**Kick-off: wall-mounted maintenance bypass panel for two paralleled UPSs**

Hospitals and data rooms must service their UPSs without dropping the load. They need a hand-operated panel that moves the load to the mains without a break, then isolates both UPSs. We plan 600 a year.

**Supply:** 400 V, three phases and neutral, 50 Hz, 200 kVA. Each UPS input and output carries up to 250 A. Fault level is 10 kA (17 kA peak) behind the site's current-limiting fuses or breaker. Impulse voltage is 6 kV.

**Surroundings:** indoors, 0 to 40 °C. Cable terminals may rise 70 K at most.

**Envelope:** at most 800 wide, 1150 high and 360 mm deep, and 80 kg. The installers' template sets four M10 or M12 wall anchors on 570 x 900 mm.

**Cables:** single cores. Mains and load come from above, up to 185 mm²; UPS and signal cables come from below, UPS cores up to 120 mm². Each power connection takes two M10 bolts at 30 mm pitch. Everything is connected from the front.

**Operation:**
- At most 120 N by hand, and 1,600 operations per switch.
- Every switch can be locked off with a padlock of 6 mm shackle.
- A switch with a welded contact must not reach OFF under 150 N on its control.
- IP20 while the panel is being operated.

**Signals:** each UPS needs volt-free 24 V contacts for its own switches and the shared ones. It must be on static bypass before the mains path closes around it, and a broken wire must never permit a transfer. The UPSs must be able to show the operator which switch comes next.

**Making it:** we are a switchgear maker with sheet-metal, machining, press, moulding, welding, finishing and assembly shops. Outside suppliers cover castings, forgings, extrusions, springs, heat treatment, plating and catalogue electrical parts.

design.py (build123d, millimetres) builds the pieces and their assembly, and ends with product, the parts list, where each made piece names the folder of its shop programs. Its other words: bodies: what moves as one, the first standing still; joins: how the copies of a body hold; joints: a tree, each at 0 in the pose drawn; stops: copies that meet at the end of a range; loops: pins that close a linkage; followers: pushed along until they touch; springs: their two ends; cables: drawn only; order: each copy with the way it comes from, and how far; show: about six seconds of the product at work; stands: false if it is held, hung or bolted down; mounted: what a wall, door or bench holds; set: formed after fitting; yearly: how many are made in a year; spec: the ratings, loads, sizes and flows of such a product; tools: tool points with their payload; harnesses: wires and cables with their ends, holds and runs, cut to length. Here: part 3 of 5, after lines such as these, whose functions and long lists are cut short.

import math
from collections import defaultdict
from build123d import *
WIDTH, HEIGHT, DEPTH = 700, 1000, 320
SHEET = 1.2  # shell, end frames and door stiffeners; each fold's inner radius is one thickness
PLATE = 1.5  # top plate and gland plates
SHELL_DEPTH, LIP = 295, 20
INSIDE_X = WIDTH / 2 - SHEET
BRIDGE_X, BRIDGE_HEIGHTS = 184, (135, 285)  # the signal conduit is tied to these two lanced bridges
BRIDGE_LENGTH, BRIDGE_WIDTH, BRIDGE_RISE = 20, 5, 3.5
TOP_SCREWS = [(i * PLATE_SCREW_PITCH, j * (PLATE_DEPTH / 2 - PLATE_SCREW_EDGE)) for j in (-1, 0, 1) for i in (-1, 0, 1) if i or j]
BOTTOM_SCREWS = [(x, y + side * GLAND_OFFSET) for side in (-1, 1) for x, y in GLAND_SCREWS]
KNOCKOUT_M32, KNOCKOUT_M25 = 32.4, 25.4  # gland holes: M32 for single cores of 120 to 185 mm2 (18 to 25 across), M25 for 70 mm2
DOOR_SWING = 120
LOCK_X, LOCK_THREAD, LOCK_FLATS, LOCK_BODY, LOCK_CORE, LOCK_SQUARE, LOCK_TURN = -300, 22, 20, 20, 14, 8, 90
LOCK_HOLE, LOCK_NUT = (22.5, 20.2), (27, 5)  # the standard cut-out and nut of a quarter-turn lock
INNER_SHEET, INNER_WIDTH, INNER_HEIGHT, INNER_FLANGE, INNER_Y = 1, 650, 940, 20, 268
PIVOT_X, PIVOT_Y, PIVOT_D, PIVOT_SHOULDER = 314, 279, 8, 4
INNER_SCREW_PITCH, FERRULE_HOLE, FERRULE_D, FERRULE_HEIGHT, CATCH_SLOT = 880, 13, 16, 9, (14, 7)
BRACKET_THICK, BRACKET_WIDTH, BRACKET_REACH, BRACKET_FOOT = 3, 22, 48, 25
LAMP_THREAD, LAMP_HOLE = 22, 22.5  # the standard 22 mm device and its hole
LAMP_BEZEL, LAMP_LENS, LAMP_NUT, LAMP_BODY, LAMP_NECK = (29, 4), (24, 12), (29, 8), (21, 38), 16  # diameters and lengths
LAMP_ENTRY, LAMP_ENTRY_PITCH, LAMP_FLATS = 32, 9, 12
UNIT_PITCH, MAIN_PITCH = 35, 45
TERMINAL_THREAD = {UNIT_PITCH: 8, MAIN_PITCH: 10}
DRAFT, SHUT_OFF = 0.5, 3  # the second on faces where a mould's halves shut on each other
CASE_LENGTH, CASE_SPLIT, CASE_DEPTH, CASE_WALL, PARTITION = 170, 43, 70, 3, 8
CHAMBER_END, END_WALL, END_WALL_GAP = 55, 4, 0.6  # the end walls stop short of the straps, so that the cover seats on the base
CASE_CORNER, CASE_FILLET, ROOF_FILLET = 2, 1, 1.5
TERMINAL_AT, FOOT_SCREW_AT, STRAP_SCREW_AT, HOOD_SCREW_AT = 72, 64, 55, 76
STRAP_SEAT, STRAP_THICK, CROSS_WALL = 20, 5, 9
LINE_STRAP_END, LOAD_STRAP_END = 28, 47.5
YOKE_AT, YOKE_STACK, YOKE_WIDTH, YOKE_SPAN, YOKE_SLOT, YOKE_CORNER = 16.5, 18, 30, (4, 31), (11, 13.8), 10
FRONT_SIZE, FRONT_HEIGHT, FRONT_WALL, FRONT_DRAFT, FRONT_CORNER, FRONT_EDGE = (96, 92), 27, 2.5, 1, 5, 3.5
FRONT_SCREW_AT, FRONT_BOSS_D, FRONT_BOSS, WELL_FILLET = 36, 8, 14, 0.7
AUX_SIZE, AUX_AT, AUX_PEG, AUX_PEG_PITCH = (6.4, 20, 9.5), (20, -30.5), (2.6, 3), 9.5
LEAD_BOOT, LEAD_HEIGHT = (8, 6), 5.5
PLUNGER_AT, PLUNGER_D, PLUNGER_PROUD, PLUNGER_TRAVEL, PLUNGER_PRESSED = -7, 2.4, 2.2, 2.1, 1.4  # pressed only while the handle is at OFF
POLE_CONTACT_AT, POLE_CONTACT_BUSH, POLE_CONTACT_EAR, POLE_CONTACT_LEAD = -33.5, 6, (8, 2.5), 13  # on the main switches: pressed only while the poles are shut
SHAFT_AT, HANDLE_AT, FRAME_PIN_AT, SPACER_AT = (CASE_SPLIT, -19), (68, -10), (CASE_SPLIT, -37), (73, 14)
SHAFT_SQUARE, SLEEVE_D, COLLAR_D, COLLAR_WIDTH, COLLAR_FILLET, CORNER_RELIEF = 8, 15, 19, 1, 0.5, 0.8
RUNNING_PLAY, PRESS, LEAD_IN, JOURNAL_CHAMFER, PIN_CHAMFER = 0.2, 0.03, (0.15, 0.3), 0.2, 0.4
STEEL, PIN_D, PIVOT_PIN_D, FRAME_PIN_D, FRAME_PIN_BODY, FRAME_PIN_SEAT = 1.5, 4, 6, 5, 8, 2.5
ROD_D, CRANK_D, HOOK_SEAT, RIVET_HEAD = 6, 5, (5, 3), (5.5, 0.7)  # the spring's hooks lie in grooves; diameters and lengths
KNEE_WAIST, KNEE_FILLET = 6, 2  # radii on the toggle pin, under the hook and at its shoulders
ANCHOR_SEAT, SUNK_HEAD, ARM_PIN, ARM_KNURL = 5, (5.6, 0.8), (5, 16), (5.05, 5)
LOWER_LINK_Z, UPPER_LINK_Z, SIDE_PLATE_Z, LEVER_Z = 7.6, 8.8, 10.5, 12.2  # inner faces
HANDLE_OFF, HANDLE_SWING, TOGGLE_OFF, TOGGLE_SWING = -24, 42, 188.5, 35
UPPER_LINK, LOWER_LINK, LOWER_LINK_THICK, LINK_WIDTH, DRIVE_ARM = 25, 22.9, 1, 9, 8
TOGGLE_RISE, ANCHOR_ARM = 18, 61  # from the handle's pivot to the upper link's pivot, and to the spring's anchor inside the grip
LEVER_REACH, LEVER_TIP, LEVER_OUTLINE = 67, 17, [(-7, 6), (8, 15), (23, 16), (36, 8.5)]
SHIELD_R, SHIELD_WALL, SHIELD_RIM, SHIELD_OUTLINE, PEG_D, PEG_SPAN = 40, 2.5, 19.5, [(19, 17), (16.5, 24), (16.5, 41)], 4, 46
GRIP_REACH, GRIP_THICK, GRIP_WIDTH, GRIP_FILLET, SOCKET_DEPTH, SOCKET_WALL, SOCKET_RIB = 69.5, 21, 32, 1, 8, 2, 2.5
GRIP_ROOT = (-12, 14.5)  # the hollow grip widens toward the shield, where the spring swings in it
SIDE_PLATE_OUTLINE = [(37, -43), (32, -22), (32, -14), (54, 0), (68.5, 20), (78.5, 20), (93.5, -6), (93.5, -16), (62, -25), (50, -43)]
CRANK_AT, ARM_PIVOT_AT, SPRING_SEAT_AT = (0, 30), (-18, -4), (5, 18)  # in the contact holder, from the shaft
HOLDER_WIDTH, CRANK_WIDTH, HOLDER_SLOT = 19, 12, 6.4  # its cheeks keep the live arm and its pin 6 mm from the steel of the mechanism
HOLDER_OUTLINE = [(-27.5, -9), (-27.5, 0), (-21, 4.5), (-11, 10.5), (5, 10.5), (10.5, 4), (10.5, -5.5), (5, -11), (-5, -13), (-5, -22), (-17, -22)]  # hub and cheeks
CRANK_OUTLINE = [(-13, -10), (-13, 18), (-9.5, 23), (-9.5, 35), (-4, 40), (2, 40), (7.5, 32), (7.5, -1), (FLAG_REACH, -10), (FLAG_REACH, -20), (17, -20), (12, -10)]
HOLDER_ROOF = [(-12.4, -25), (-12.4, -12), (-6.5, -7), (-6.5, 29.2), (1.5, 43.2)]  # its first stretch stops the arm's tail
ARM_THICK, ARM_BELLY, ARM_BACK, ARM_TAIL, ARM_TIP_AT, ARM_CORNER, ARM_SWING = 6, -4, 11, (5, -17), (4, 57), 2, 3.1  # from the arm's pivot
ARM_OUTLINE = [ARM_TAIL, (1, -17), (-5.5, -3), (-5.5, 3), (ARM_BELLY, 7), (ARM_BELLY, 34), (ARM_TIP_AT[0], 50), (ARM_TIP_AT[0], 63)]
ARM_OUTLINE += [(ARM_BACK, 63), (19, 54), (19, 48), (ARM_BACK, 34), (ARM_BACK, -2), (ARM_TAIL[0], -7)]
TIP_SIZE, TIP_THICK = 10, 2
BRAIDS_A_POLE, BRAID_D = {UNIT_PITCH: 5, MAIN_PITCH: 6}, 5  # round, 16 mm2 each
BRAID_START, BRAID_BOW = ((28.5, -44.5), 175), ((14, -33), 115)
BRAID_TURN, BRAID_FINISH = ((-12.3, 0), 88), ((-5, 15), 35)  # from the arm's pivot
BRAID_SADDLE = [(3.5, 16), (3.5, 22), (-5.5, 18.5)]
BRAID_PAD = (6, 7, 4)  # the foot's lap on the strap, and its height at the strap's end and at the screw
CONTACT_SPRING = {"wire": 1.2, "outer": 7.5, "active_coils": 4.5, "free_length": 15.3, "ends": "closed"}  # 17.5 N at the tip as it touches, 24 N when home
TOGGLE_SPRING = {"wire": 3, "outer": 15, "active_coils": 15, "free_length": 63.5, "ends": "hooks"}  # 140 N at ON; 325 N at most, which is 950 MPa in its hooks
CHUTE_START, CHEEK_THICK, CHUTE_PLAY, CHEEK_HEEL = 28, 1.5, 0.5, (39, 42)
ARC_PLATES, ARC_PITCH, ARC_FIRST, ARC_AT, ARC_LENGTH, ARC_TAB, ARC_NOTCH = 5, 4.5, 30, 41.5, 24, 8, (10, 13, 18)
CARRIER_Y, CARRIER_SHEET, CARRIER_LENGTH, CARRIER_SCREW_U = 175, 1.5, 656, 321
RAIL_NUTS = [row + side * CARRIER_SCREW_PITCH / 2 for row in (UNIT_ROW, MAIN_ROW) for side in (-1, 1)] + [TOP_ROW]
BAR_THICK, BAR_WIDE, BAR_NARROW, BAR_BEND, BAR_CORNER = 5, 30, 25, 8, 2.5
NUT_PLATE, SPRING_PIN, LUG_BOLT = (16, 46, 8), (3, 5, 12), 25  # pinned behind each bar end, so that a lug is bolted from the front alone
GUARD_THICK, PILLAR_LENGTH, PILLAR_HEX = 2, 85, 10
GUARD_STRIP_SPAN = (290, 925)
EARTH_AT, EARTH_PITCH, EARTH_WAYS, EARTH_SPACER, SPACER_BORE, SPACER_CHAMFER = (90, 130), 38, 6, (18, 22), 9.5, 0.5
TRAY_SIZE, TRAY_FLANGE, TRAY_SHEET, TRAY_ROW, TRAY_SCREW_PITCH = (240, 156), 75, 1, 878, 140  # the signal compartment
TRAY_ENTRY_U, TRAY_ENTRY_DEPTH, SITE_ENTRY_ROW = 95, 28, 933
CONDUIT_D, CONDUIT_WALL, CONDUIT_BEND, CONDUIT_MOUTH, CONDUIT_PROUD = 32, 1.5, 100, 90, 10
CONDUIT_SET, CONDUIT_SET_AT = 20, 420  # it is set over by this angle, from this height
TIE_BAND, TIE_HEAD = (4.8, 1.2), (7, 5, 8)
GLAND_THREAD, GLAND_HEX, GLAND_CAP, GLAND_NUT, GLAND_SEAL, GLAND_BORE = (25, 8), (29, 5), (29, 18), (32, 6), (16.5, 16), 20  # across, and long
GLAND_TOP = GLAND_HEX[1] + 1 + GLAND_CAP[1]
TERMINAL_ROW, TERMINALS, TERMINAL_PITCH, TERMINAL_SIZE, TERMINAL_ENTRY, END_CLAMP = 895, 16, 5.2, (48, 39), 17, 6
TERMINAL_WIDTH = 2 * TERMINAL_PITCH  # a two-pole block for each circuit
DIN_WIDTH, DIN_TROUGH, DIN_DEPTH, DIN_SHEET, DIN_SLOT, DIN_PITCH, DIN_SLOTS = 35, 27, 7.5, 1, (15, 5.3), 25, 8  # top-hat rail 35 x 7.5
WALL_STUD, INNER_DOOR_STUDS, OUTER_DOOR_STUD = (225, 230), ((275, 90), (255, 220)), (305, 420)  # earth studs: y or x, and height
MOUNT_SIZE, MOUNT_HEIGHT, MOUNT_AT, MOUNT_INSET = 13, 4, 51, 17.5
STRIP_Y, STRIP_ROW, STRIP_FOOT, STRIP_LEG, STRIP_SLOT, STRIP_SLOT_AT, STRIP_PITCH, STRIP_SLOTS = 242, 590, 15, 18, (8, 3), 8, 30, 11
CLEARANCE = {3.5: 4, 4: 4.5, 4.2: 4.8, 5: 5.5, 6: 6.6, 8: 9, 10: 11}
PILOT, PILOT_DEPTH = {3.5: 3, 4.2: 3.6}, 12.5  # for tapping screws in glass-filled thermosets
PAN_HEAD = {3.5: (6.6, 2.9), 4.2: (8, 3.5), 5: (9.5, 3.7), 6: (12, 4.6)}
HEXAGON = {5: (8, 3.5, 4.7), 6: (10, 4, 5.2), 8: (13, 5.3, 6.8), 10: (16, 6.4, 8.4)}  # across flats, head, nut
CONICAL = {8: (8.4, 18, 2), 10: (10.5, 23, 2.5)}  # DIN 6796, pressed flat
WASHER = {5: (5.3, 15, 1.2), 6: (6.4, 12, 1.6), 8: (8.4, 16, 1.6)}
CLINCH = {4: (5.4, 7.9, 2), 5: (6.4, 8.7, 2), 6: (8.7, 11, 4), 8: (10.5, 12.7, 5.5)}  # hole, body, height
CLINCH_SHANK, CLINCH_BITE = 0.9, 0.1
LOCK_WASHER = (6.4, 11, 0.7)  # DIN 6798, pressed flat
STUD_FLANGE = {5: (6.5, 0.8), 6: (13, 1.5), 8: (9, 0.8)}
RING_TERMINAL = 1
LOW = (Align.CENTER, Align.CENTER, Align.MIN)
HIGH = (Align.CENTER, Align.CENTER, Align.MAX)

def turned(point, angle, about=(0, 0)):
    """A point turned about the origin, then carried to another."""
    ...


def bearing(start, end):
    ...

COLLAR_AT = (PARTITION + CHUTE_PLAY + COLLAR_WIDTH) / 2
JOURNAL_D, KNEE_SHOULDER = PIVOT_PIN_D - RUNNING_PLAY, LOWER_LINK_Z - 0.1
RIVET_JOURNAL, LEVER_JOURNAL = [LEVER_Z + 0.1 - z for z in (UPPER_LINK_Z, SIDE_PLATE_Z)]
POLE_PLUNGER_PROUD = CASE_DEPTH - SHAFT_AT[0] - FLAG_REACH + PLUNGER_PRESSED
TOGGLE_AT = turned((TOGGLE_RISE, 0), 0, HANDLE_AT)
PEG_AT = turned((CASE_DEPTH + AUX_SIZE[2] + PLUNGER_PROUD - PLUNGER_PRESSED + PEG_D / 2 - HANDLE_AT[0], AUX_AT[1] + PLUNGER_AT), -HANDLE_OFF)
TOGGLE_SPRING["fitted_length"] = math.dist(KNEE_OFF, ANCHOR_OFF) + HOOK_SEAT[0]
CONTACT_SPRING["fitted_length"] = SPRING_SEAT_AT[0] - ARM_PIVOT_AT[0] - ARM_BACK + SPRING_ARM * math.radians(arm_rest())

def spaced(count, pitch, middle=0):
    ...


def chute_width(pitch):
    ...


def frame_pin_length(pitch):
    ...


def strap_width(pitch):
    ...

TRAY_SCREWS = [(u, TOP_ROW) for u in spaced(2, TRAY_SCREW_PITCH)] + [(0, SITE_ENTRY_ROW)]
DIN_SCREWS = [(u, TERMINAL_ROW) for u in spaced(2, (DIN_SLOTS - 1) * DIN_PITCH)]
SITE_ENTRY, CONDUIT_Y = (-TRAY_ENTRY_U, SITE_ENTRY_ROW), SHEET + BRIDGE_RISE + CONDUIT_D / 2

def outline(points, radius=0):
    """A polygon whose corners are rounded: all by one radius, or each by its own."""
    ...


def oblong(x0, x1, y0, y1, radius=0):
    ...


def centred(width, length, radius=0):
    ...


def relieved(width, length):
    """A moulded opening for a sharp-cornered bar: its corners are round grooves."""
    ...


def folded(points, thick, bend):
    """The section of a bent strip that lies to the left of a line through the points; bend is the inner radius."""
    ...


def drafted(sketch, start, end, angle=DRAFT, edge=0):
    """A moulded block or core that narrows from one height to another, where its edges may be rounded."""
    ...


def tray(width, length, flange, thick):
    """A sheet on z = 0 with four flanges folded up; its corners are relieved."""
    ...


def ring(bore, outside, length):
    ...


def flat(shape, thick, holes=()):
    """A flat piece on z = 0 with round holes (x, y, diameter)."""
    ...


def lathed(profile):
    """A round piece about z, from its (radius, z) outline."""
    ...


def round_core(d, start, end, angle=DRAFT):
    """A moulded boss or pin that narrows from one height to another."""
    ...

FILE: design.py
# ================================================================ Switch poles
def strap(pitch, start):
    """Runs from inside the chamber to a terminal; y counts from the middle of the case."""
    neck, head = strap_width(pitch) / 2, chute_width(pitch) / 2
    side = [(neck, start), (neck, TERMINAL_AT - 10), (head, TERMINAL_AT - 6), (head, CASE_LENGTH / 2 - 0.5)]
    holes = [(0, STRAP_SCREW_AT, 5), (0, TERMINAL_AT, CLEARANCE[TERMINAL_THREAD[pitch]])]
    return flat(outline(side + [(-x, y) for x, y in side[::-1]], BAR_CORNER), STRAP_THICK, holes)


def make_unit_contact_strap():
    return strap(UNIT_PITCH, LINE_STRAP_END)


def make_unit_braid_strap():
    return strap(UNIT_PITCH, LOAD_STRAP_END)


def make_main_contact_strap():
    return strap(MAIN_PITCH, LINE_STRAP_END)


def make_main_braid_strap():
    return strap(MAIN_PITCH, LOAD_STRAP_END)


def make_fixed_tip():
    return flat(centred(TIP_SIZE, TIP_SIZE, 1), TIP_THICK)


def make_moving_tip():
    return flat(centred(ARM_THICK, TIP_SIZE - 2, 1), TIP_THICK)


def make_contact_arm():
    """About its pivot; the tip is brazed under the nose."""
    return flat(outline(ARM_OUTLINE, ARM_CORNER), ARM_THICK, [(0, 0, ARM_PIN[0])])


def make_yoke():
    """Holds the arm down in a fault; y counts from the base's back, and the laminations lie square to z."""
    (back, front), (slot, deep) = YOKE_SPAN, YOKE_SLOT
    side, radii = [(YOKE_WIDTH / 2, back), (YOKE_WIDTH / 2, front), (slot / 2, front), (slot / 2, front - deep)], [YOKE_CORNER, 0.5, 0.5, 1]
    return flat(outline(side + [(-x, y) for x, y in side[::-1]], radii + radii[::-1]), YOKE_STACK)


def braid_end(pitch, mouth, corners):
    """Where a pole's braids are pressed solid, from the place and way at which they leave it and its other corners."""
    at, angle = mouth
    with BuildPart(mode=Mode.PRIVATE) as end:
        extrude(outline([turned((0, side * BRAID_D / 2), angle, at) for side in (1, -1)] + corners), amount=BRAIDS_A_POLE[pitch] * BRAID_D / 2, both=True)
    return end.part


def braid_saddle(pitch):
    """Welded astride the arm, about whose pivot it is drawn."""
    with BuildPart() as saddle:
        add(braid_end(pitch, BRAID_FINISH, BRAID_SADDLE))
        extrude(outline(ARM_OUTLINE), amount=ARM_THICK / 2, both=True, mode=Mode.SUBTRACT)
    return saddle.part


def braid_foot(pitch):
    """Its pad is welded on the strap's face, astride the screw, and it turns the braids over the strap's end, whose lower edge is the origin."""
    ((x, y), angle), (lap, high, low) = BRAID_START, BRAID_PAD
    mouth, top = (x - STRAP_SEAT, y + LOAD_STRAP_END), STRAP_THICK + high
    with BuildPart() as foot:
        add(braid_end(pitch, (mouth, angle), [(top, BRAID_D / 2), (top, 0), (mouth[0], 0)]))
        extrude(outline([(STRAP_THICK, 0), (top, 0), (STRAP_THICK + low, -lap), (STRAP_THICK, -lap)]), amount=strap_width(pitch) / 2, both=True)
        with Locations((0, LOAD_STRAP_END - STRAP_SCREW_AT)):
            Cylinder(PAN_HEAD[4.2][0] / 2 + CHUTE_PLAY, 2 * top, rotation=(0, 90, 0), mode=Mode.SUBTRACT)
    return foot.part


def square_bore(length):
    """Takes the contact shaft and a film of glue; it widens toward both ends."""
    mouth = SHAFT_SQUARE + 0.06 + length * math.tan(math.radians(DRAFT))
    with BuildPart(mode=Mode.PRIVATE) as bore:
        add(drafted(relieved(mouth, mouth), length / 2, 0))
        mirror(about=Plane.XY)
    return bore.part


def holder_pocket():
    """The slot for the arm, and the seat of its spring."""
    mouth, seat = HOLDER_OUTLINE[0][0] - 1, CONTACT_SPRING["outer"] / 2 + RUNNING_PLAY
    with BuildPart(mode=Mode.PRIVATE) as pocket:
        with Locations(Plane.YZ):
            add(drafted(centred(100, HOLDER_SLOT + 0.3), mouth, HOLDER_ROOF[-1][0]))
        roof = outline(HOLDER_ROOF + [(mouth, HOLDER_ROOF[-1][1] + 1), (mouth, HOLDER_ROOF[0][1] - 1)])
        extrude(roof, amount=HOLDER_WIDTH, both=True, mode=Mode.INTERSECT)
        with Locations((*SPRING_SEAT_AT, 0)):
            Cone(seat + 0.25, seat, SPRING_SEAT_AT[0] - mouth, rotation=(0, 90, 0), align=HIGH)
    return pocket.part


def make_contact_holder():
    """Bonded on the square shaft; it carries an arm, its spring and, over L2, the crank pin. Its cheeks hold a welded pole against 150 N on the handle."""
    with BuildPart() as holder:
        add(drafted(outline(HOLDER_OUTLINE, 3), 0, HOLDER_WIDTH / 2, 1, 0.5))
        add(drafted(outline(CRANK_OUTLINE, 3), 0, CRANK_WIDTH / 2, 1, 0.5))
        for at, d, width in ((ARM_PIVOT_AT, ARM_PIN[0] + RUNNING_PLAY, HOLDER_WIDTH), (CRANK_AT, CRANK_D + 0.1, CRANK_WIDTH)):
            with Locations(at):
                add(round_core(d, 0, width / 2, -DRAFT), mode=Mode.SUBTRACT)
        mirror(about=Plane.XY)
        add(holder_pocket(), mode=Mode.SUBTRACT)
        add(square_bore(HOLDER_WIDTH), mode=Mode.SUBTRACT)
    return holder.part


def make_arm_pin():
    """The arm's pivot. Its knurled middle is pressed into the arm, and its ends turn freely in the holder's cheeks."""
    with BuildPart() as pin:
        Cylinder(ARM_PIN[0] / 2, ARM_PIN[1], align=LOW)
        chamfer(pin.edges().filter_by(GeomType.CIRCLE), PIN_CHAMFER)
        with Locations((0, 0, ARM_PIN[1] / 2)):
            Cylinder(ARM_KNURL[0] / 2, ARM_KNURL[1])
    return pin.part


def make_contact_spring():
    return ring(CONTACT_SPRING["outer"] - 2 * CONTACT_SPRING["wire"], CONTACT_SPRING["outer"], CONTACT_SPRING["fitted_length"])


def arc_plate(pitch):
    """The arm's nose runs in the notch, whose point draws the arc in."""
    half, (width, straight, point) = chute_width(pitch) / 2, ARC_NOTCH
    body, mouth = half - CHEEK_THICK, -ARC_LENGTH / 2
    side = [(width / 2, mouth + straight), (width / 2, mouth), (body, mouth), (body, -ARC_TAB / 2), (half, -ARC_TAB / 2), (half, ARC_TAB / 2), (body, ARC_TAB / 2), (body, -mouth)]
    radii = [1, 1, 1, 0, 0, 0, 0, 1]
    return flat(outline(side + [(-x, y) for x, y in side[::-1]] + [(0, mouth + point)], radii + radii[::-1] + [1]), STEEL)


def make_unit_arc_plate():
    return arc_plate(UNIT_PITCH)


def make_main_arc_plate():
    return arc_plate(MAIN_PITCH)


def make_chute_cheek():
    """Its heel stands before the cover's end wall; above that it is cut back for the chamber's round corners."""
    top, start, back, heel = CASE_DEPTH - CASE_WALL - ROOF_FILLET + CHUTE_PLAY, CHUTE_START + 0.1, ARC_AT + ARC_LENGTH / 2, CHAMBER_END - 0.3
    with BuildPart() as cheek:
        with BuildSketch():
            add(outline([(STRAP_SEAT, start), (top, start), (top, back), (CHEEK_HEEL[1], back), (CHEEK_HEEL[0], heel), (STRAP_SEAT, heel)], 1))
            with Locations(*[(ARC_FIRST + STEEL / 2 + k * ARC_PITCH, ARC_AT) for k in range(ARC_PLATES)]):
                Rectangle(STEEL, ARC_TAB - 0.08, mode=Mode.SUBTRACT)  # the tabs are pressed in
        extrude(amount=CHEEK_THICK)
    return cheek.part


# ================================================================ Switch mechanism
def contact_shaft(poles, pitch):
    """Steel, clad from end to end by the holders and sleeves."""
    with BuildPart() as shaft:
        Box(SHAFT_SQUARE, SHAFT_SQUARE, (poles - 1) * pitch + HOLDER_WIDTH)
    return shaft.part


def make_input_switch_shaft():
    return contact_shaft(3, UNIT_PITCH)


def make_output_switch_shaft():
    return contact_shaft(4, UNIT_PITCH)


def make_main_switch_shaft():
    return contact_shaft(4, MAIN_PITCH)


def shaft_sleeve(pitch):
    """The journal between two poles; its collars straddle the partition."""
    with BuildPart() as sleeve:
        Cylinder(SLEEVE_D / 2, pitch - HOLDER_WIDTH)
        with Locations((0, 0, -COLLAR_AT), (0, 0, COLLAR_AT)):
            Cylinder(COLLAR_D / 2, COLLAR_WIDTH)
        fillet(sleeve.edges(Select.NEW), COLLAR_FILLET)
        add(square_bore(pitch - HOLDER_WIDTH), mode=Mode.SUBTRACT)
    return sleeve.part


def make_unit_shaft_sleeve():
    return shaft_sleeve(UNIT_PITCH)


def make_main_shaft_sleeve():
    return shaft_sleeve(MAIN_PITCH)


def toggle_slot(arm, pin, spare=0):
    """The way of a pin on the upper link; without degrees to spare, the slot's ends stop it."""
    sweep = TOGGLE_SWING + spare - 2 * math.degrees(RUNNING_PLAY / arm)
    with BuildSketch(mode=Mode.PRIVATE) as slot:
        with BuildLine(mode=Mode.PRIVATE):
            path = CenterArc(TOGGLE_AT, arm, TOGGLE_OFF - (TOGGLE_SWING + sweep) / 2, sweep)
        SlotArc(path, pin + 2 * RUNNING_PLAY)
    return slot.sketch

def side_plate(side):
    """Ties the pivots of lever and toggle to the contact shaft, and stops the knee at both ends of its way."""
    holes = [(*SHAFT_AT, SLEEVE_D + RUNNING_PLAY), (*FRAME_PIN_AT, FRAME_PIN_D), (*HANDLE_AT, PIN_D), (*TOGGLE_AT, PIVOT_PIN_D), (*SPACER_AT, PIN_D)]
    with BuildPart() as plate:
        add(flat(outline(SIDE_PLATE_OUTLINE, 4), STEEL, holes))
        for slot in (toggle_slot(UPPER_LINK, PIN_D + PRESS), toggle_slot(DRIVE_ARM, JOURNAL_D, 8)):
            extrude(slot, amount=STEEL, both=True, mode=Mode.SUBTRACT)
        with Locations(Pos(*HANDLE_AT, STEEL / 2) * Rot(90 + 90 * side, 0, 0) * Pos(0, 0, STEEL / 2)):
            CounterSinkHole(PIN_D / 2, SUNK_HEAD[0] / 2, counter_sink_angle=90)  # on the inner face, where the upper link sweeps
    return plate.part


def make_side_plate():
    return side_plate(1)


def make_right_side_plate():
    return side_plate(-1)


def double_pin(half):
    """A pin whose two ends are alike, from the outline of one, middle first."""
    return lathed([(r, -z) for r, z in half[::-1]] + half)


def press_seat(d, start, end):
    """The outline of a pin's end that is pressed into a reamed hole."""
    r = (d + PRESS) / 2
    return [(r, start), (r, end - LEAD_IN[1]), (r - LEAD_IN[0], end), (0, end)]


def journal(length):
    """The outline of a stud that stands under z = 0."""
    r = JOURNAL_D / 2
    return [(0, -length), (r - JOURNAL_CHAMFER, -length), (r, JOURNAL_CHAMFER - length), (r, 0)]


def rivet_end(start, thick=STEEL):
    """The outline of a shank that passes a plate and is peened over it."""
    (head, high), face = RIVET_HEAD, start + thick
    return [(PIN_D / 2, start), (PIN_D / 2, face), (head / 2, face), (head / 2 - 0.3, face + high), (0, face + high)]


def frame_pin(pitch):
    """Spaces the side plates, and lies between base and cover."""
    return double_pin([(FRAME_PIN_BODY / 2, SIDE_PLATE_Z)] + press_seat(FRAME_PIN_D, SIDE_PLATE_Z, frame_pin_length(pitch) / 2))


def make_unit_frame_pin():
    return frame_pin(UNIT_PITCH)


def make_main_frame_pin():
    return frame_pin(MAIN_PITCH)


def make_frame_spacer():
    return double_pin([(ROD_D / 2, SIDE_PLATE_Z)] + rivet_end(SIDE_PLATE_Z))


def make_crank_pin():
    """Turns in the holder of L2; the lower links are riveted against its shoulders."""
    return double_pin([(CRANK_D / 2, LOWER_LINK_Z)] + rivet_end(LOWER_LINK_Z, LOWER_LINK_THICK))


def make_anchor_pin():
    """Carries the spring's outer hook, and spaces the lever plates."""
    r, flank = [size / 2 for size in HOOK_SEAT]
    return double_pin([(r, flank), (ROD_D / 2, flank), (ROD_D / 2, LEVER_Z)] + press_seat(ANCHOR_SEAT, LEVER_Z, LEVER_Z + STEEL))


def make_toggle_pin():
    """The knee: it carries the spring's inner hook, the lower links turn on it, and it is pressed into the upper links.
    Its ends strike the side plates, so it is hardened, and its waist and shoulders are round."""
    half = [(ROD_D / 2, KNEE_SHOULDER)] + press_seat(PIN_D, KNEE_SHOULDER, SIDE_PLATE_Z + STEEL)
    with BuildPart() as pin:
        with BuildSketch(Plane.XZ):
            add(outline([(r, -z) for r, z in half[::-1]] + half))
            with Locations((HOOK_SEAT[0] / 2 + KNEE_WAIST, 0)):
                Circle(KNEE_WAIST, mode=Mode.SUBTRACT)
            with Locations(*[((PIN_D + PRESS) / 2 + KNEE_FILLET, z) for z in spaced(2, 2 * KNEE_SHOULDER)]):
                Circle(KNEE_FILLET, mode=Mode.SUBTRACT)
        revolve(axis=Axis.Z)
    return pin.part


def make_link_rivet():
    """Two stand on each upper link, whose outer face is z = 0: its pivot, and the stud that the lever drives."""
    return lathed(journal(RIVET_JOURNAL) + rivet_end(0))


def make_lever_pivot():
    """A shoulder rivet on a side plate's outer face, z = 0, peened flush into the countersink behind; the lever turns on it."""
    head, deep = SUNK_HEAD
    return lathed(journal(LEVER_JOURNAL) + [(PIN_D / 2, 0), (PIN_D / 2, STEEL - deep), (head / 2, STEEL), (0, STEEL)])


def link(length, thick, holes):
    """Along x, with holes (x, diameter)."""
    with BuildSketch() as shape:
        with Locations((length / 2, 0)):
            SlotCenterToCenter(length, LINK_WIDTH)
    return flat(shape.sketch, thick, [(x, 0, d) for x, d in holes])


def make_upper_link():
    return link(UPPER_LINK, STEEL, [(0, PIN_D), (DRIVE_ARM, PIN_D), (UPPER_LINK, PIN_D)])


def make_lower_link():
    return link(LOWER_LINK, LOWER_LINK_THICK, [(0, PIN_D + 0.1), (LOWER_LINK, PIN_D)])


def lever_window():
    """Its upper flank drives the upper link's stud toward OFF, and then stops on that link's pivot. The lower flank clears the stud, and is the stop at ON."""
    r, stud, on = JOURNAL_D / 2, TOGGLE_RISE - DRIVE_ARM, HANDLE_OFF + HANDLE_SWING
    rest = bearing(HANDLE_AT, turned((DRIVE_ARM, 0), TOGGLE_OFF, TOGGLE_AT))
    drive = [turned((x, r), -HANDLE_OFF) for x in (0, TOGGLE_RISE + 4)]
    stop = [turned((TOGGLE_RISE + x, -r), -on) for x in (4, -1.5)]
    clear = [turned((x, -r), rest - on - 2) for x in (stud + 3, 0)]
    with BuildSketch(mode=Mode.PRIVATE) as window:
        add(outline(drive + [(TOGGLE_RISE + 5, 0)] + stop + clear))
        Circle(stud - r - RUNNING_PLAY, mode=Mode.SUBTRACT)
        fillet(window.vertices(), 0.8)
    return window.sketch


def make_lever_plate():
    """About its pivot. Two stand astride the side plates; the anchor pin and the handle make one lever of them."""
    side = LEVER_OUTLINE + [(LEVER_REACH, LEVER_TIP / 2)]
    radii = [4] * (len(side) - 1) + [1]
    with BuildPart() as plate:
        add(flat(outline(side + [(x, -y) for x, y in side[::-1]], radii + radii[::-1]), STEEL, [(0, 0, PIVOT_PIN_D), (ANCHOR_ARM, 0, ANCHOR_SEAT)]))
        extrude(lever_window(), amount=STEEL, both=True, mode=Mode.SUBTRACT)
    return plate.part


def grip_hollow():
    """The room for the levers and the spring, which ends in a socket whose draft closes it onto the levers' tips."""
    width, thick, mouth = 2 * (LEVER_Z + STEEL) + 0.15, LEVER_TIP + 0.05, LEVER_REACH - SOCKET_DEPTH
    low, high, root = GRIP_ROOT[0] + 1.7, GRIP_ROOT[1] - 1.7, SHIELD_R - 3
    mouth_width = width + 2 * (mouth - root) * math.tan(math.radians(DRAFT))
    with BuildPart(mode=Mode.PRIVATE) as room:
        loft([Pos(0, 0, root) * oblong(*spaced(2, mouth_width), low, high), Pos(0, 0, mouth) * centred(width, thick)], ruled=True)
        add(drafted(centred(width, thick), mouth, LEVER_REACH))
        fillet(room.edges().filter_by(Axis.X).group_by(Axis.Z)[-1], WELL_FILLET)
    return room.part


def make_handle():
    """Seen from the front, about its pivot. It is pressed over the lever plates and captive under the front, whose slot its curved shield shuts."""
    side = [(x, -y) for x, y in SHIELD_OUTLINE[::-1]] + SHIELD_OUTLINE
    root = SHIELD_R - 1
    flanks = [(GRIP_ROOT[0], root), (GRIP_ROOT[1], root), (GRIP_THICK / 2, GRIP_REACH), (-GRIP_THICK / 2, GRIP_REACH)]
    with BuildPart() as grip:
        extrude(Plane.YZ * outline(flanks), amount=GRIP_WIDTH, both=True)
        add(drafted(centred(GRIP_WIDTH, 2 * GRIP_THICK), root, GRIP_REACH), mode=Mode.INTERSECT)
        fillet(grip.edges().filter_by(lambda edge: edge.center().Z > root + 1), SOCKET_WALL)
    with BuildPart() as handle:
        Cylinder(SHIELD_R + SHIELD_WALL, PEG_SPAN, rotation=(0, 90, 0))
        add(drafted(outline(side + [(-x, y) for x, y in side[::-1]], 2), SHIELD_RIM, GRIP_REACH, FRONT_DRAFT), mode=Mode.INTERSECT)
        add(grip)
        fillet(handle.edges(Select.NEW), GRIP_FILLET)
        Cylinder(SHIELD_R, PEG_SPAN, rotation=(0, 90, 0), mode=Mode.SUBTRACT)
        add(grip_hollow(), mode=Mode.SUBTRACT)
        with GridLocations(2 * LEVER_Z - SOCKET_WALL, 0, 2, 1):  # ribs back the tips
            add(drafted(centred(SOCKET_WALL, LEVER_TIP + 1), LEVER_REACH, LEVER_REACH - SOCKET_RIB))
        with Locations((0, PEG_AT[1], PEG_AT[0])):  # the ends of this bar hold the auxiliary contacts shut while it is at OFF
            Cylinder(PEG_D / 2, PEG_SPAN, rotation=(0, 90, 0))
            Box(2 * SHIELD_OUTLINE[-1][0] - 0.5, PEG_D / 2, PEG_D / 2 + 0.5, align=(Align.CENTER, Align.MIN, Align.MIN))
    return handle.part


def make_toggle_spring():
    return ring(TOGGLE_SPRING["outer"] - 2 * TOGGLE_SPRING["wire"], TOGGLE_SPRING["outer"], TOGGLE_SPRING["fitted_length"])


# ================================================================ Signal circuit
def make_auxiliary_switch():
    """A sealed subminiature microswitch with two posts, and a boot for its cable."""
    with BuildPart() as case:
        Box(*AUX_SIZE, align=LOW)
        with Locations((0, (AUX_SIZE[1] + LEAD_BOOT[0]) / 2, LEAD_HEIGHT)):
            Box(AUX_SIZE[0], *LEAD_BOOT)
        with GridLocations(0, AUX_PEG_PITCH, 1, 2):
            Cylinder(AUX_PEG[0] / 2, AUX_PEG[1], align=HIGH)
        with Locations((0, PLUNGER_AT, AUX_SIZE[2])):
            Box(PLUNGER_D + 0.7, PLUNGER_D + 0.1, 6, align=HIGH, mode=Mode.SUBTRACT)
        with Locations((0, PLUNGER_AT, AUX_SIZE[2] - 3.5)):
            Box(PLUNGER_D + 2, PLUNGER_D + 1.4, PLUNGER_TRAVEL + 1, align=HIGH, mode=Mode.SUBTRACT)
    return case.part


def make_auxiliary_plunger():
    """The top of its case is z = 0."""
    with BuildPart() as plunger:
        with Locations((0, 0, -3.5)):
            Box(PLUNGER_D + 0.6, PLUNGER_D, 3.5 + PLUNGER_PROUD, align=LOW)
            Box(PLUNGER_D + 1.8, PLUNGER_D + 1.2, 1, align=HIGH)
    return plunger.part


def make_pole_contact():
    """A sealed microswitch that lies on z = 0 with its plunger's bush through the cover; it has an ear for one screw, and a boot for its cable."""
    (width, length, high), (ear, thick) = AUX_SIZE, POLE_CONTACT_EAR
    with BuildPart() as case:
        with Locations((-PLUNGER_AT - 1, 0)):
            Box(length, width, high, align=LOW)
        with Locations((POLE_CONTACT_LEAD, (width + LEAD_BOOT[0]) / 2, LEAD_HEIGHT)):
            Box(LEAD_BOOT[1], *LEAD_BOOT)
        add(flat(oblong(0, (MAIN_PITCH + ear) / 2, -ear / 2, ear / 2, CASE_CORNER), thick, [(MAIN_PITCH / 2, 0, CLEARANCE[3.5])]))
        Cylinder(POLE_CONTACT_BUSH / 2, CASE_WALL, align=HIGH)
        Box(PLUNGER_D + 0.1, PLUNGER_D + 0.7, 2 * CASE_WALL, mode=Mode.SUBTRACT)
        with Locations((0, 0, CASE_WALL)):
            Box(PLUNGER_D + 1.4, PLUNGER_D + 2, PLUNGER_TRAVEL + 1, align=LOW, mode=Mode.SUBTRACT)
    return case.part


def make_pole_plunger():
    """Its round tip points to -z, at the lug of the contact holder."""
    with BuildPart() as plunger:
        with Locations((0, 0, CASE_WALL)):
            Box(PLUNGER_D, PLUNGER_D + 0.6, CASE_WALL + POLE_PLUNGER_PROUD, align=HIGH)
            Box(PLUNGER_D + 1.2, PLUNGER_D + 1.8, 1, align=LOW)
        fillet(plunger.edges().filter_by(Axis.X).group_by(Axis.Z)[0], PLUNGER_D / 2)
    return plunger.part


def make_pilot_lamp():
    """An LED lamp in one piece, with two screw terminals in its tail; its bezel bears on z = 0."""
    with BuildPart() as lamp:
        Cylinder(LAMP_LENS[0] / 2, LAMP_LENS[1], align=LOW)
        fillet(lamp.edges().group_by(Axis.Z)[-1], 4)
        Cylinder(LAMP_BEZEL[0] / 2, LAMP_BEZEL[1], align=LOW)
        Cylinder(LAMP_THREAD / 2, LAMP_NECK, align=HIGH)
        with BuildSketch():
            Circle(LAMP_BODY[0] / 2)
            Rectangle(LAMP_BODY[0], LAMP_FLATS, mode=Mode.INTERSECT)
        extrude(amount=-LAMP_BODY[1])
        with Locations((0, LAMP_FLATS / 2, -LAMP_ENTRY)), GridLocations(LAMP_ENTRY_PITCH, 0, 2, 1):
            Box(4, 18, 4, mode=Mode.SUBTRACT)
        with Locations((0, 0, -LAMP_BODY[1])), GridLocations(LAMP_ENTRY_PITCH, 0, 2, 1):
            Cylinder(2.5, 2, align=LOW, mode=Mode.SUBTRACT)
    return lamp.part


def make_lamp_nut():
    with BuildPart() as nut:
        with BuildSketch():
            Circle(LAMP_NUT[0] / 2)
            with PolarLocations(LAMP_NUT[0] / 2 + 1, 12):
                Circle(2, mode=Mode.SUBTRACT)
            Circle(LAMP_THREAD / 2, mode=Mode.SUBTRACT)
        extrude(amount=LAMP_NUT[1])
    return nut.part


def make_signal_tray():
    """An earthed box, open to the front, that parts the 24 V terminals from the bars and the power cables."""
    with BuildPart() as box:
        add(tray(*TRAY_SIZE, TRAY_FLANGE, TRAY_SHEET))
        with BuildSketch():
            for places, d in ((TRAY_SCREWS, CLEARANCE[5]), (DIN_SCREWS, CLINCH[5][0]), ([SITE_ENTRY], KNOCKOUT_M32)):
                with Locations(*[(u, h - TRAY_ROW) for u, h in places]):
                    Circle(d / 2)
        extrude(amount=TRAY_SHEET, mode=Mode.SUBTRACT)
        with BuildSketch(Plane.XZ):
            with Locations((-TRAY_ENTRY_U, TRAY_ENTRY_DEPTH)):
                Circle(KNOCKOUT_M25 / 2)
        extrude(amount=TRAY_SIZE[1] / 2, mode=Mode.SUBTRACT)
    return box.part


def conduit_course():
    """The corners of its centre line, seen from the front and counted from its mouth."""
    over, start, top = SITE_ENTRY[0] + BRIDGE_X, CONDUIT_SET_AT - CONDUIT_MOUTH, SITE_ENTRY[1] - CONDUIT_MOUTH
    end = start + over / math.tan(math.radians(CONDUIT_SET))
    return [(0, 0, 0), (0, start, 0), (over, end, 0), (over, top, 0), (over, top, CARRIER_Y + CONDUIT_PROUD - CONDUIT_Y)]


def make_signal_conduit():
    with BuildPart() as conduit:
        with BuildLine() as course:
            FilletPolyline(*conduit_course(), radius=CONDUIT_BEND)
        with BuildSketch(Plane.XZ):
            Circle(CONDUIT_D / 2)
            Circle(CONDUIT_D / 2 - CONDUIT_WALL, mode=Mode.SUBTRACT)
        sweep(path=course.line)
    return conduit.part


def make_conduit_tie():
    """Drawn tight round the conduit, on the origin, and a lanced bridge."""
    (width, thick), r = TIE_BAND, CONDUIT_D / 2
    under = (BRIDGE_WIDTH / 2, -r - SHEET)
    leave = turned((r, 0), bearing((0, 0), under) + math.degrees(math.acos(r / math.hypot(*under))))
    with BuildSketch() as held:
        Circle(r)
        add(outline([under, leave, (-leave[0], leave[1]), (-under[0], under[1])]))
    with BuildPart() as tie:
        with BuildSketch():
            add(held.sketch)
            offset(amount=thick)
            add(held.sketch, mode=Mode.SUBTRACT)
        extrude(amount=width / 2, both=True)
        with Locations((0, r + thick / 2)):
            Box(*TIE_HEAD, align=(Align.CENTER, Align.MIN, Align.CENTER))
    return tie.part


def make_cable_gland():
    """Its shoulder bears on z = 0; the cap draws the seal shut round the cables."""
    with BuildPart() as gland:
        Cylinder(GLAND_THREAD[0] / 2, 2 * GLAND_THREAD[1])
        for start, flats, length in ((0, *GLAND_HEX), (GLAND_TOP - GLAND_CAP[1], GLAND_CAP[0], GLAND_CAP[1] / 2)):
            with BuildSketch(Plane.XY.offset(start)):
                RegularPolygon(flats / 2, 6, major_radius=False, rotation=30)
            extrude(amount=length)
        with Locations((0, 0, GLAND_TOP)):
            Cone(GLAND_CAP[0] / 2 - 0.5, GLAND_BORE / 2, GLAND_CAP[1] / 2, align=HIGH)
            Hole(GLAND_SEAL[0] / 2)
        with Locations((0, 0, GLAND_TOP - GLAND_SEAL[1])):
            Cylinder(GLAND_BORE / 2, GLAND_TOP, align=HIGH, mode=Mode.SUBTRACT)
    return gland.part


def make_terminal_rail():
    lip, trough = DIN_WIDTH / 2, DIN_TROUGH / 2
    hat = [(-lip, DIN_DEPTH - DIN_SHEET), (-trough, DIN_DEPTH - DIN_SHEET), (-trough, 0), (trough, 0), (trough, DIN_DEPTH - DIN_SHEET), (lip, DIN_DEPTH - DIN_SHEET)]
    with BuildPart() as rail:
        extrude(Plane.YZ * folded(hat, DIN_SHEET, 0.8), amount=DIN_SLOTS * DIN_PITCH / 2, both=True)
        with BuildSketch():
            with GridLocations(DIN_PITCH, 0, DIN_SLOTS, 1):
                SlotOverall(*DIN_SLOT)
        extrude(amount=DIN_SHEET, mode=Mode.SUBTRACT)
    return rail.part


def rail_block(length, height):
    """The side of a block with a foot for the 35 mm top-hat rail; the lips' front face is at 0."""
    half, recess = length / 2, DIN_WIDTH / 2 + 0.15
    side = [(recess, 0), (recess, -1.2), (recess - 1.3, -1.2), (recess - 1.3, -1.8), (recess + 0.5, -4.5), (half, -4.5), (half, 0.65 * height), (half - 10, height)]
    return outline(side + [(-y, z) for y, z in side[::-1]])


def make_terminal_block():
    with BuildPart() as block:
        extrude(Plane.YZ * rail_block(*TERMINAL_SIZE), amount=TERMINAL_WIDTH / 2, both=True)
        with Locations((0, 0, TERMINAL_ENTRY)), GridLocations(TERMINAL_PITCH, TERMINAL_SIZE[0], 2, 2):
            Box(3.6, 20, 5, mode=Mode.SUBTRACT)
        with Locations((0, 0, TERMINAL_SIZE[1])), GridLocations(TERMINAL_PITCH, 18, 2, 2):
            Cylinder(2, 10, align=HIGH, mode=Mode.SUBTRACT)
    return block.part


def make_end_clamp():
    with BuildPart() as clamp:
        extrude(Plane.YZ * rail_block(TERMINAL_SIZE[0], 28), amount=END_CLAMP / 2, both=True)
    return clamp.part


def make_tie_mount():
    """Self-adhesive; the bundle lies along x and the tie passes under it."""
    with BuildPart() as mount:
        Box(MOUNT_SIZE, MOUNT_SIZE, 1.2, align=LOW)
        Box(8, 5, MOUNT_HEIGHT, align=LOW)
        with Locations((0, 0, 1.2)):
            Box(4, 5, 1.6, align=LOW, mode=Mode.SUBTRACT)
    return mount.part


# ================================================================ Standard parts
def make_pan_screw(thread, length):
    """ISO 7045, or a tapping screw with its point."""
    head, high = PAN_HEAD[thread]
    tip, point = (0.1 * thread, 0.8 * thread) if thread in PILOT else (thread / 2 - 0.5, 0.5)
    with BuildPart() as screw:
        with BuildSketch(Plane.XZ):
            with BuildLine():
                Polyline((0.2 * head, high), (0, high), (0, -length), (tip, -length), (thread / 2, point - length), (thread / 2, 0), (head / 2, 0), (head / 2, 0.6 * high))
                RadiusArc((0.2 * head, high), (head / 2, 0.6 * high), 0.8 * head)
            make_face()
        revolve(axis=Axis.Z)
        with Locations((0, 0, high)), PolarLocations(0, 2, angular_range=180):
            Box(0.5 * head, 0.1 * head, high, mode=Mode.SUBTRACT)
    return screw.part


def make_hex_bolt(thread, length):
    flats, head, _ = HEXAGON[thread]
    with BuildPart() as bolt:
        with BuildSketch():
            RegularPolygon(flats / 2, 6, major_radius=False)
        extrude(amount=head)
        Cylinder(thread / 2, length, align=HIGH)
    return bolt.part


def make_lug_bolt():
    """Its conical washer is captive, and bears on z = 0."""
    _, outside, thick = CONICAL[10]
    with BuildPart() as bolt:
        Cylinder(outside / 2, thick, align=LOW)
        with Locations((0, 0, thick)):
            add(make_hex_bolt(10, LUG_BOLT))
    return bolt.part


def hexagon_nut(thread, flats, high):
    with BuildPart() as nut:
        with BuildSketch():
            RegularPolygon(flats / 2, 6, major_radius=False)
            Circle(thread / 2, mode=Mode.SUBTRACT)
        extrude(amount=high)
    return nut.part


def make_nut(thread):
    flats, _, high = HEXAGON[thread]
    return hexagon_nut(thread, flats, high)


def make_lock_nut():
    return hexagon_nut(LOCK_THREAD, *LOCK_NUT)


def make_gland_nut():
    return hexagon_nut(GLAND_THREAD[0], *GLAND_NUT)


def make_clinch_nut(thread, bite=0):
    hole, body, high = CLINCH[thread]
    shank = hole + bite
    return lathed([(thread / 2, -CLINCH_SHANK), (shank / 2, -CLINCH_SHANK), (shank / 2, 0), (body / 2, 0), (body / 2, high), (thread / 2, high)])


def make_weld_stud(thread, length):
    flange, high = STUD_FLANGE[thread]
    return lathed([(0, 0), (flange / 2, 0), (flange / 2, high), (thread / 2, high), (thread / 2, length - 0.5), (thread / 2 - 0.5, length), (0, length)])


def make_cap_screw():
    """ISO 4762 M4 x 75."""
    with BuildPart() as screw:
        add(lathed([(0, -75), (1.6, -75), (2, -74.5), (2, 0), (3.5, 0), (3.5, 3.6), (3.1, 4), (0, 4)]))
        with BuildSketch(Plane.XY.offset(4)):
            RegularPolygon(3 / 2, 6, major_radius=False)
        extrude(amount=-2.2, mode=Mode.SUBTRACT)
    return screw.part


def make_screw_ferrule():
    """The retainer of a captive panel screw, clinched into the sheet under z = 0."""
    r, shank, top = FERRULE_D / 2, (FERRULE_HOLE + CLINCH_BITE) / 2, FERRULE_HEIGHT
    return lathed([(3.2, -CLINCH_SHANK), (shank, -CLINCH_SHANK), (shank, 0), (r, 0), (r, top), (4.1, top), (4.1, top - 1), (5.3, top - 1), (5.3, 1.5), (3.2, 1.5)])


def make_captive_screw():
    """A quarter turn puts its cross pin behind the catch bracket."""
    top, pin = FERRULE_HEIGHT + 5, -INNER_SHEET - BRACKET_THICK - 1.25
    with BuildPart() as screw:
        add(lathed([(0, pin - 3), (2, pin - 3), (3, pin - 2), (3, 1.5), (5.2, 1.5), (5.2, top - 6), (4, top - 6), (4, top - 4.5), (7, top - 4.5), (7, top - 1), (6, top), (0, top)]))
        with Locations((0, 0, pin)):
            Cylinder(1.25, CATCH_SLOT[0] - 2, rotation=(90, 0, 0))
        with Locations((0, 0, top)):
            Box(1.6, 15, 3, mode=Mode.SUBTRACT)
    return screw.part


def make_shoulder_screw():
    """DIN 923 M6; its shoulder bears on z = 0."""
    with BuildPart() as screw:
        add(lathed([(0, -9), (3, -9), (3, 0), (PIVOT_D / 2, 0), (PIVOT_D / 2, PIVOT_SHOULDER), (6.5, PIVOT_SHOULDER), (6.5, PIVOT_SHOULDER + 3.1), (0, PIVOT_SHOULDER + 3.1)]))
        with Locations((0, 0, PIVOT_SHOULDER + 3.1)):
            Box(14, 1.6, 3, mode=Mode.SUBTRACT)
    return screw.part


# ================================================================ Where each copy stands, what joins it, and when it is fitted
PLATE_SCREW_PROUD = PAN_HEAD[6][1] + LOCK_WASHER[2]
CABINET = Pos(0, 0, PLATE_SCREW_PROUD)  # the heads under the gland plates are the lowest points
FACING = Plane((0, 0, 0), x_dir=(-1, 0, 0), z_dir=(0, 1, 0)).location  # u to the right, up, toward the operator
PANEL = CABINET * Pos(0, CARRIER_Y, 0) * FACING
REAR_WALL = CABINET * Pos(0, SHEET, 0) * FACING
TRAY_ENTRY = PANEL * Pos(-TRAY_ENTRY_U, TRAY_ROW - TRAY_SIZE[1] / 2, TRAY_ENTRY_DEPTH) * Rot(90, 0, 0)
SIDEWAYS = Plane((0, 0, 0), x_dir=(0, 0, 1), z_dir=(-1, 0, 0)).location  # the side view within a front view
OVER = Rot(180, 0, 0)
UP, DOWN, AHEAD, BEHIND, LEFT, RIGHT = (0, 0, 1), (0, 0, -1), (0, 1, 0), (0, -1, 0), (1, 0, 0), (-1, 0, 0)

PLACES, BODIES = defaultdict(list), defaultdict(list, cabinet=[])
JOINS, JOINTS, STOPS, LOOPS, FOLLOWERS, SPRINGS, BRAIDS, ORDER = [], [], [], [], [], [], [], []
EARTH_STUDS, AUXILIARIES, POLE_CONTACTS, TIE_SEATS, BASES, COVERS, FRONT_SEATS = {}, {}, {}, {}, {}, {}, {}
LOWER_RUN = ["input 2 left", "input 1 right", "input 1 left", "output 2 right", "output 2 left", "output 1 right", "output 1 left"]
UPPER_RUN = ["bypass middle", "bypass left", "isolator right", "isolator middle", "isolator left"]
WALL_RUN = {"wall low": 0, "wall rising": 3, "wall middle": 5, "wall high": 10}  # slots of the tie strip
OUTER_OPEN = {"outer door": DOOR_SWING}
DOOR_SCREWS = {"lower door screw": LOCK_TURN, "upper door screw": LOCK_TURN}


def place(piece, where, body=None, join=None, to=()):
    """Sets down one more copy of a piece, on a body and joined to others, and gives the copy's name."""
    PLACES[piece].append(where)
    copy = f"{piece}-{len(PLACES[piece])}"
    if body:
        BODIES[body].append(copy)
    JOINS.extend([copy, other, join] for other in to)
    return copy


def put(copies, way=None, travel=40):
    """A step of the assembly."""
    return {"put": [copies] if isinstance(copies, str) else list(copies)} | ({"from": list(way), "travel": travel} if way else {})


def put_by(copies, *moves):
    """A step with several straight moves (way, travel), counted from the place outward."""
    return put(copies) | {"path": [[v * travel for v in way] for way, travel in moves]}


def group(name, *steps):
    return {"group": name, "steps": list(steps)}


def point(frame, x=0, y=0, z=0):
    return [round(v, 4) for v in (frame * Pos(x, y, z)).position]


def way(frame, x=0, y=0, z=0):
    return [round(b - a, 4) for a, b in zip(point(frame), point(frame, x, y, z))]


def tilted(angle):
    """The way toward the operator, raised by an angle."""
    return (0, *[round(v, 4) for v in turned((1, 0), angle)])


def earth_stud(name, seat, on, body=None):
    """A masked M6 weld stud; a strap's ring lies on its flange, under a serrated washer and a nut."""
    stud = place("Weld stud M6", seat, body, "weld", [on])
    flange = seat * Pos(0, 0, STUD_FLANGE[6][1])
    washer = place("Lock washer M6", flange * Pos(0, 0, RING_TERMINAL), body)
    nut = place("Nut M6", flange * Pos(0, 0, RING_TERMINAL + LOCK_WASHER[2]), body)
    EARTH_STUDS[name] = (stud, flange)
    return stud, washer, nut


def lay_enclosure():
    """The welded box, up to its powder coat."""
    shell = place("Shell", CABINET * Pos(0, 0, HEIGHT / 2))
    ORDER.append(put(shell))
    for name, side, inward in (("Left rail", 1, RIGHT), ("Right rail", -1, LEFT)):
        rail = place(name, CABINET * Pos(side * INSIDE_X, CARRIER_Y - CARRIER_SHEET, RAIL_NUTS[0]), None, "weld", [shell])  # spot welds
        nuts = [place("Clinch nut M5", PANEL * Pos(-side * CARRIER_SCREW_U, h, -2 * CARRIER_SHEET) * OVER, None, "press", [rail]) for h in RAIL_NUTS]
        ORDER.extend([group(name, put(rail), put(nuts, BEHIND)), put("@" + name, UP, HEIGHT)])
    stay = place("Tray stay", PANEL * Pos(*TRAY_SCREWS[-1]) * Rot(0, 0, 180), None, "weld", [shell])  # spot welds
    nut = place("Clinch nut M5", PANEL * Pos(*TRAY_SCREWS[-1], -CARRIER_SHEET) * OVER, None, "press", [stay])
    ORDER.extend([group(stay, put(stay), put(nut, BEHIND)), put("@" + stay, AHEAD, DEPTH)])
    corner = CABINET * Pos(INSIDE_X, STRIP_Y, STRIP_ROW)
    strip = place("Tie strip", corner, None, "weld", [shell])  # spot welds
    for name, slot in WALL_RUN.items():
        TIE_SEATS[name] = (strip, corner * Pos(-(STRIP_SLOT_AT + STRIP_LEG) / 2, 0, spaced(STRIP_SLOTS, STRIP_PITCH)[slot]) * FACING * Rot(0, 0, 90))
    filler = place("Guard strip", CABINET * Pos(-INSIDE_X, CARRIER_Y + PILLAR_LENGTH + GUARD_THICK, GUARD_STRIP_SPAN[0]), None, "weld", [shell])  # spot welds
    ORDER.append(put([strip, filler], UP, HEIGHT))
    seats = [CABINET * Pos(PIVOT_X, PIVOT_Y, HEIGHT / 2 + side * (INNER_HEIGHT / 2 + WASHER[8][2] + BRACKET_THICK)) * Rot(90 - 90 * side, 0, 0) for side in (-1, 1)]
    seats += [CABINET * Pos(-PIVOT_X, INNER_Y, h) * FACING for h in spaced(2, INNER_SCREW_PITCH, HEIGHT / 2)]
    brackets = [place(f"{kind} bracket", seat, None, "weld", [shell]) for kind, seat in zip(("Pivot", "Pivot", "Catch", "Catch"), seats)]  # spot welds
    studs = [place("Weld stud M8", REAR_WALL * Pos(u, EARTH_AT[1]), None, "weld", [shell]) for u in spaced(2, (EARTH_WAYS + 1) * EARTH_PITCH, EARTH_AT[0])]
    wall_stud, *hardware = earth_stud("side wall", CABINET * Pos(INSIDE_X, *WALL_STUD) * Rot(0, -90, 90), shell)
    ORDER.extend([put(brackets[::2], DOWN, 200), put(brackets[1::2], UP, 200), put(studs, AHEAD, DEPTH), put_by(wall_stud, (RIGHT, 60), (AHEAD, 100))])
    for name, height, turn, screws, inward, outward in (("Bottom frame", PLATE, 0, BOTTOM_SCREWS, UP, DOWN), ("Top frame", HEIGHT - PLATE, 180, TOP_SCREWS, DOWN, UP)):
        seat = CABINET * Pos(0, SHELL_DEPTH / 2, height) * Rot(0, turn, 0)
        frame = place(name, seat, None, "weld", [shell])  # spot welds
        nuts = [place("Clinch nut M6", seat * Pos(x, y, SHEET), None, "press", [frame]) for x, y in screws]
        ORDER.extend([group(name, put(frame), put(nuts, inward)), put("@" + name, outward)])
    ORDER.extend(put_by(copy, (RIGHT, 60), (AHEAD, 100)) for copy in hardware)


def with_nuts(bar, seats):
    """A bar gets clinch nuts in its rear face on the bench, so that its bolts are drawn from the front alone."""
    return group(bar, put(bar), put([place("Clinch nut M8", seat * OVER, None, "press", [bar]) for seat in seats], BEHIND, 15))

def with_nut_plates(bar, seats):
    """On the bench a nut plate is pinned behind each of a bar's ends."""
    plates = [place("Nut plate", seat * OVER) for seat in seats]
    pins = [place("Spring pin", seat * Pos(0, 0, 0.5 - NUT_PLATE[2]), None, "press", [bar, plate]) for seat, plate in zip(seats, plates)]
    return group(bar, put(bar), put(plates, BEHIND, 15), put(pins, BEHIND, 20))


def lay_earth_bar():
    ways = spaced(EARTH_WAYS + 2, EARTH_PITCH, EARTH_AT[0])
    ends = [REAR_WALL * Pos(u, EARTH_AT[1]) for u in (ways[0], ways[-1])]
    face = EARTH_SPACER[1] + BAR_THICK
    bar = place("Earth bar", ends[0] * Pos(0, 0, EARTH_SPACER[1]) * Rot(0, 0, -90))
    ORDER.extend([
        put([place("Earth spacer", end) for end in ends], AHEAD, DEPTH),
        with_nuts(bar, [REAR_WALL * Pos(u, EARTH_AT[1], EARTH_SPACER[1]) for u in ways[1:-1]]),
        put("@" + bar, AHEAD, DEPTH),
        *bolted([REAR_WALL * Pos(u, EARTH_AT[1], face) for u in ways[1:-1]], 8, 20),
        put([place("Conical washer M8", end * Pos(0, 0, face)) for end in ends], AHEAD, DEPTH),
        put([place("Nut M8", end * Pos(0, 0, face + CONICAL[8][2])) for end in ends], AHEAD, DEPTH),
    ])


def lay_conduit():
    """Tied to the bridges before the carriers go in; the tray then holds its upper end."""
    conduit = place("Signal conduit", CABINET * Pos(BRIDGE_X, CONDUIT_Y, CONDUIT_MOUTH) * FACING)
    ties = [place("Conduit tie", CABINET * Pos(BRIDGE_X, CONDUIT_Y, h), None, "tie", [conduit, "Shell-1"]) for h in BRIDGE_HEIGHTS]
    ORDER.extend([put(conduit, AHEAD, DEPTH), put(ties) | {"in_place": "tied"}])
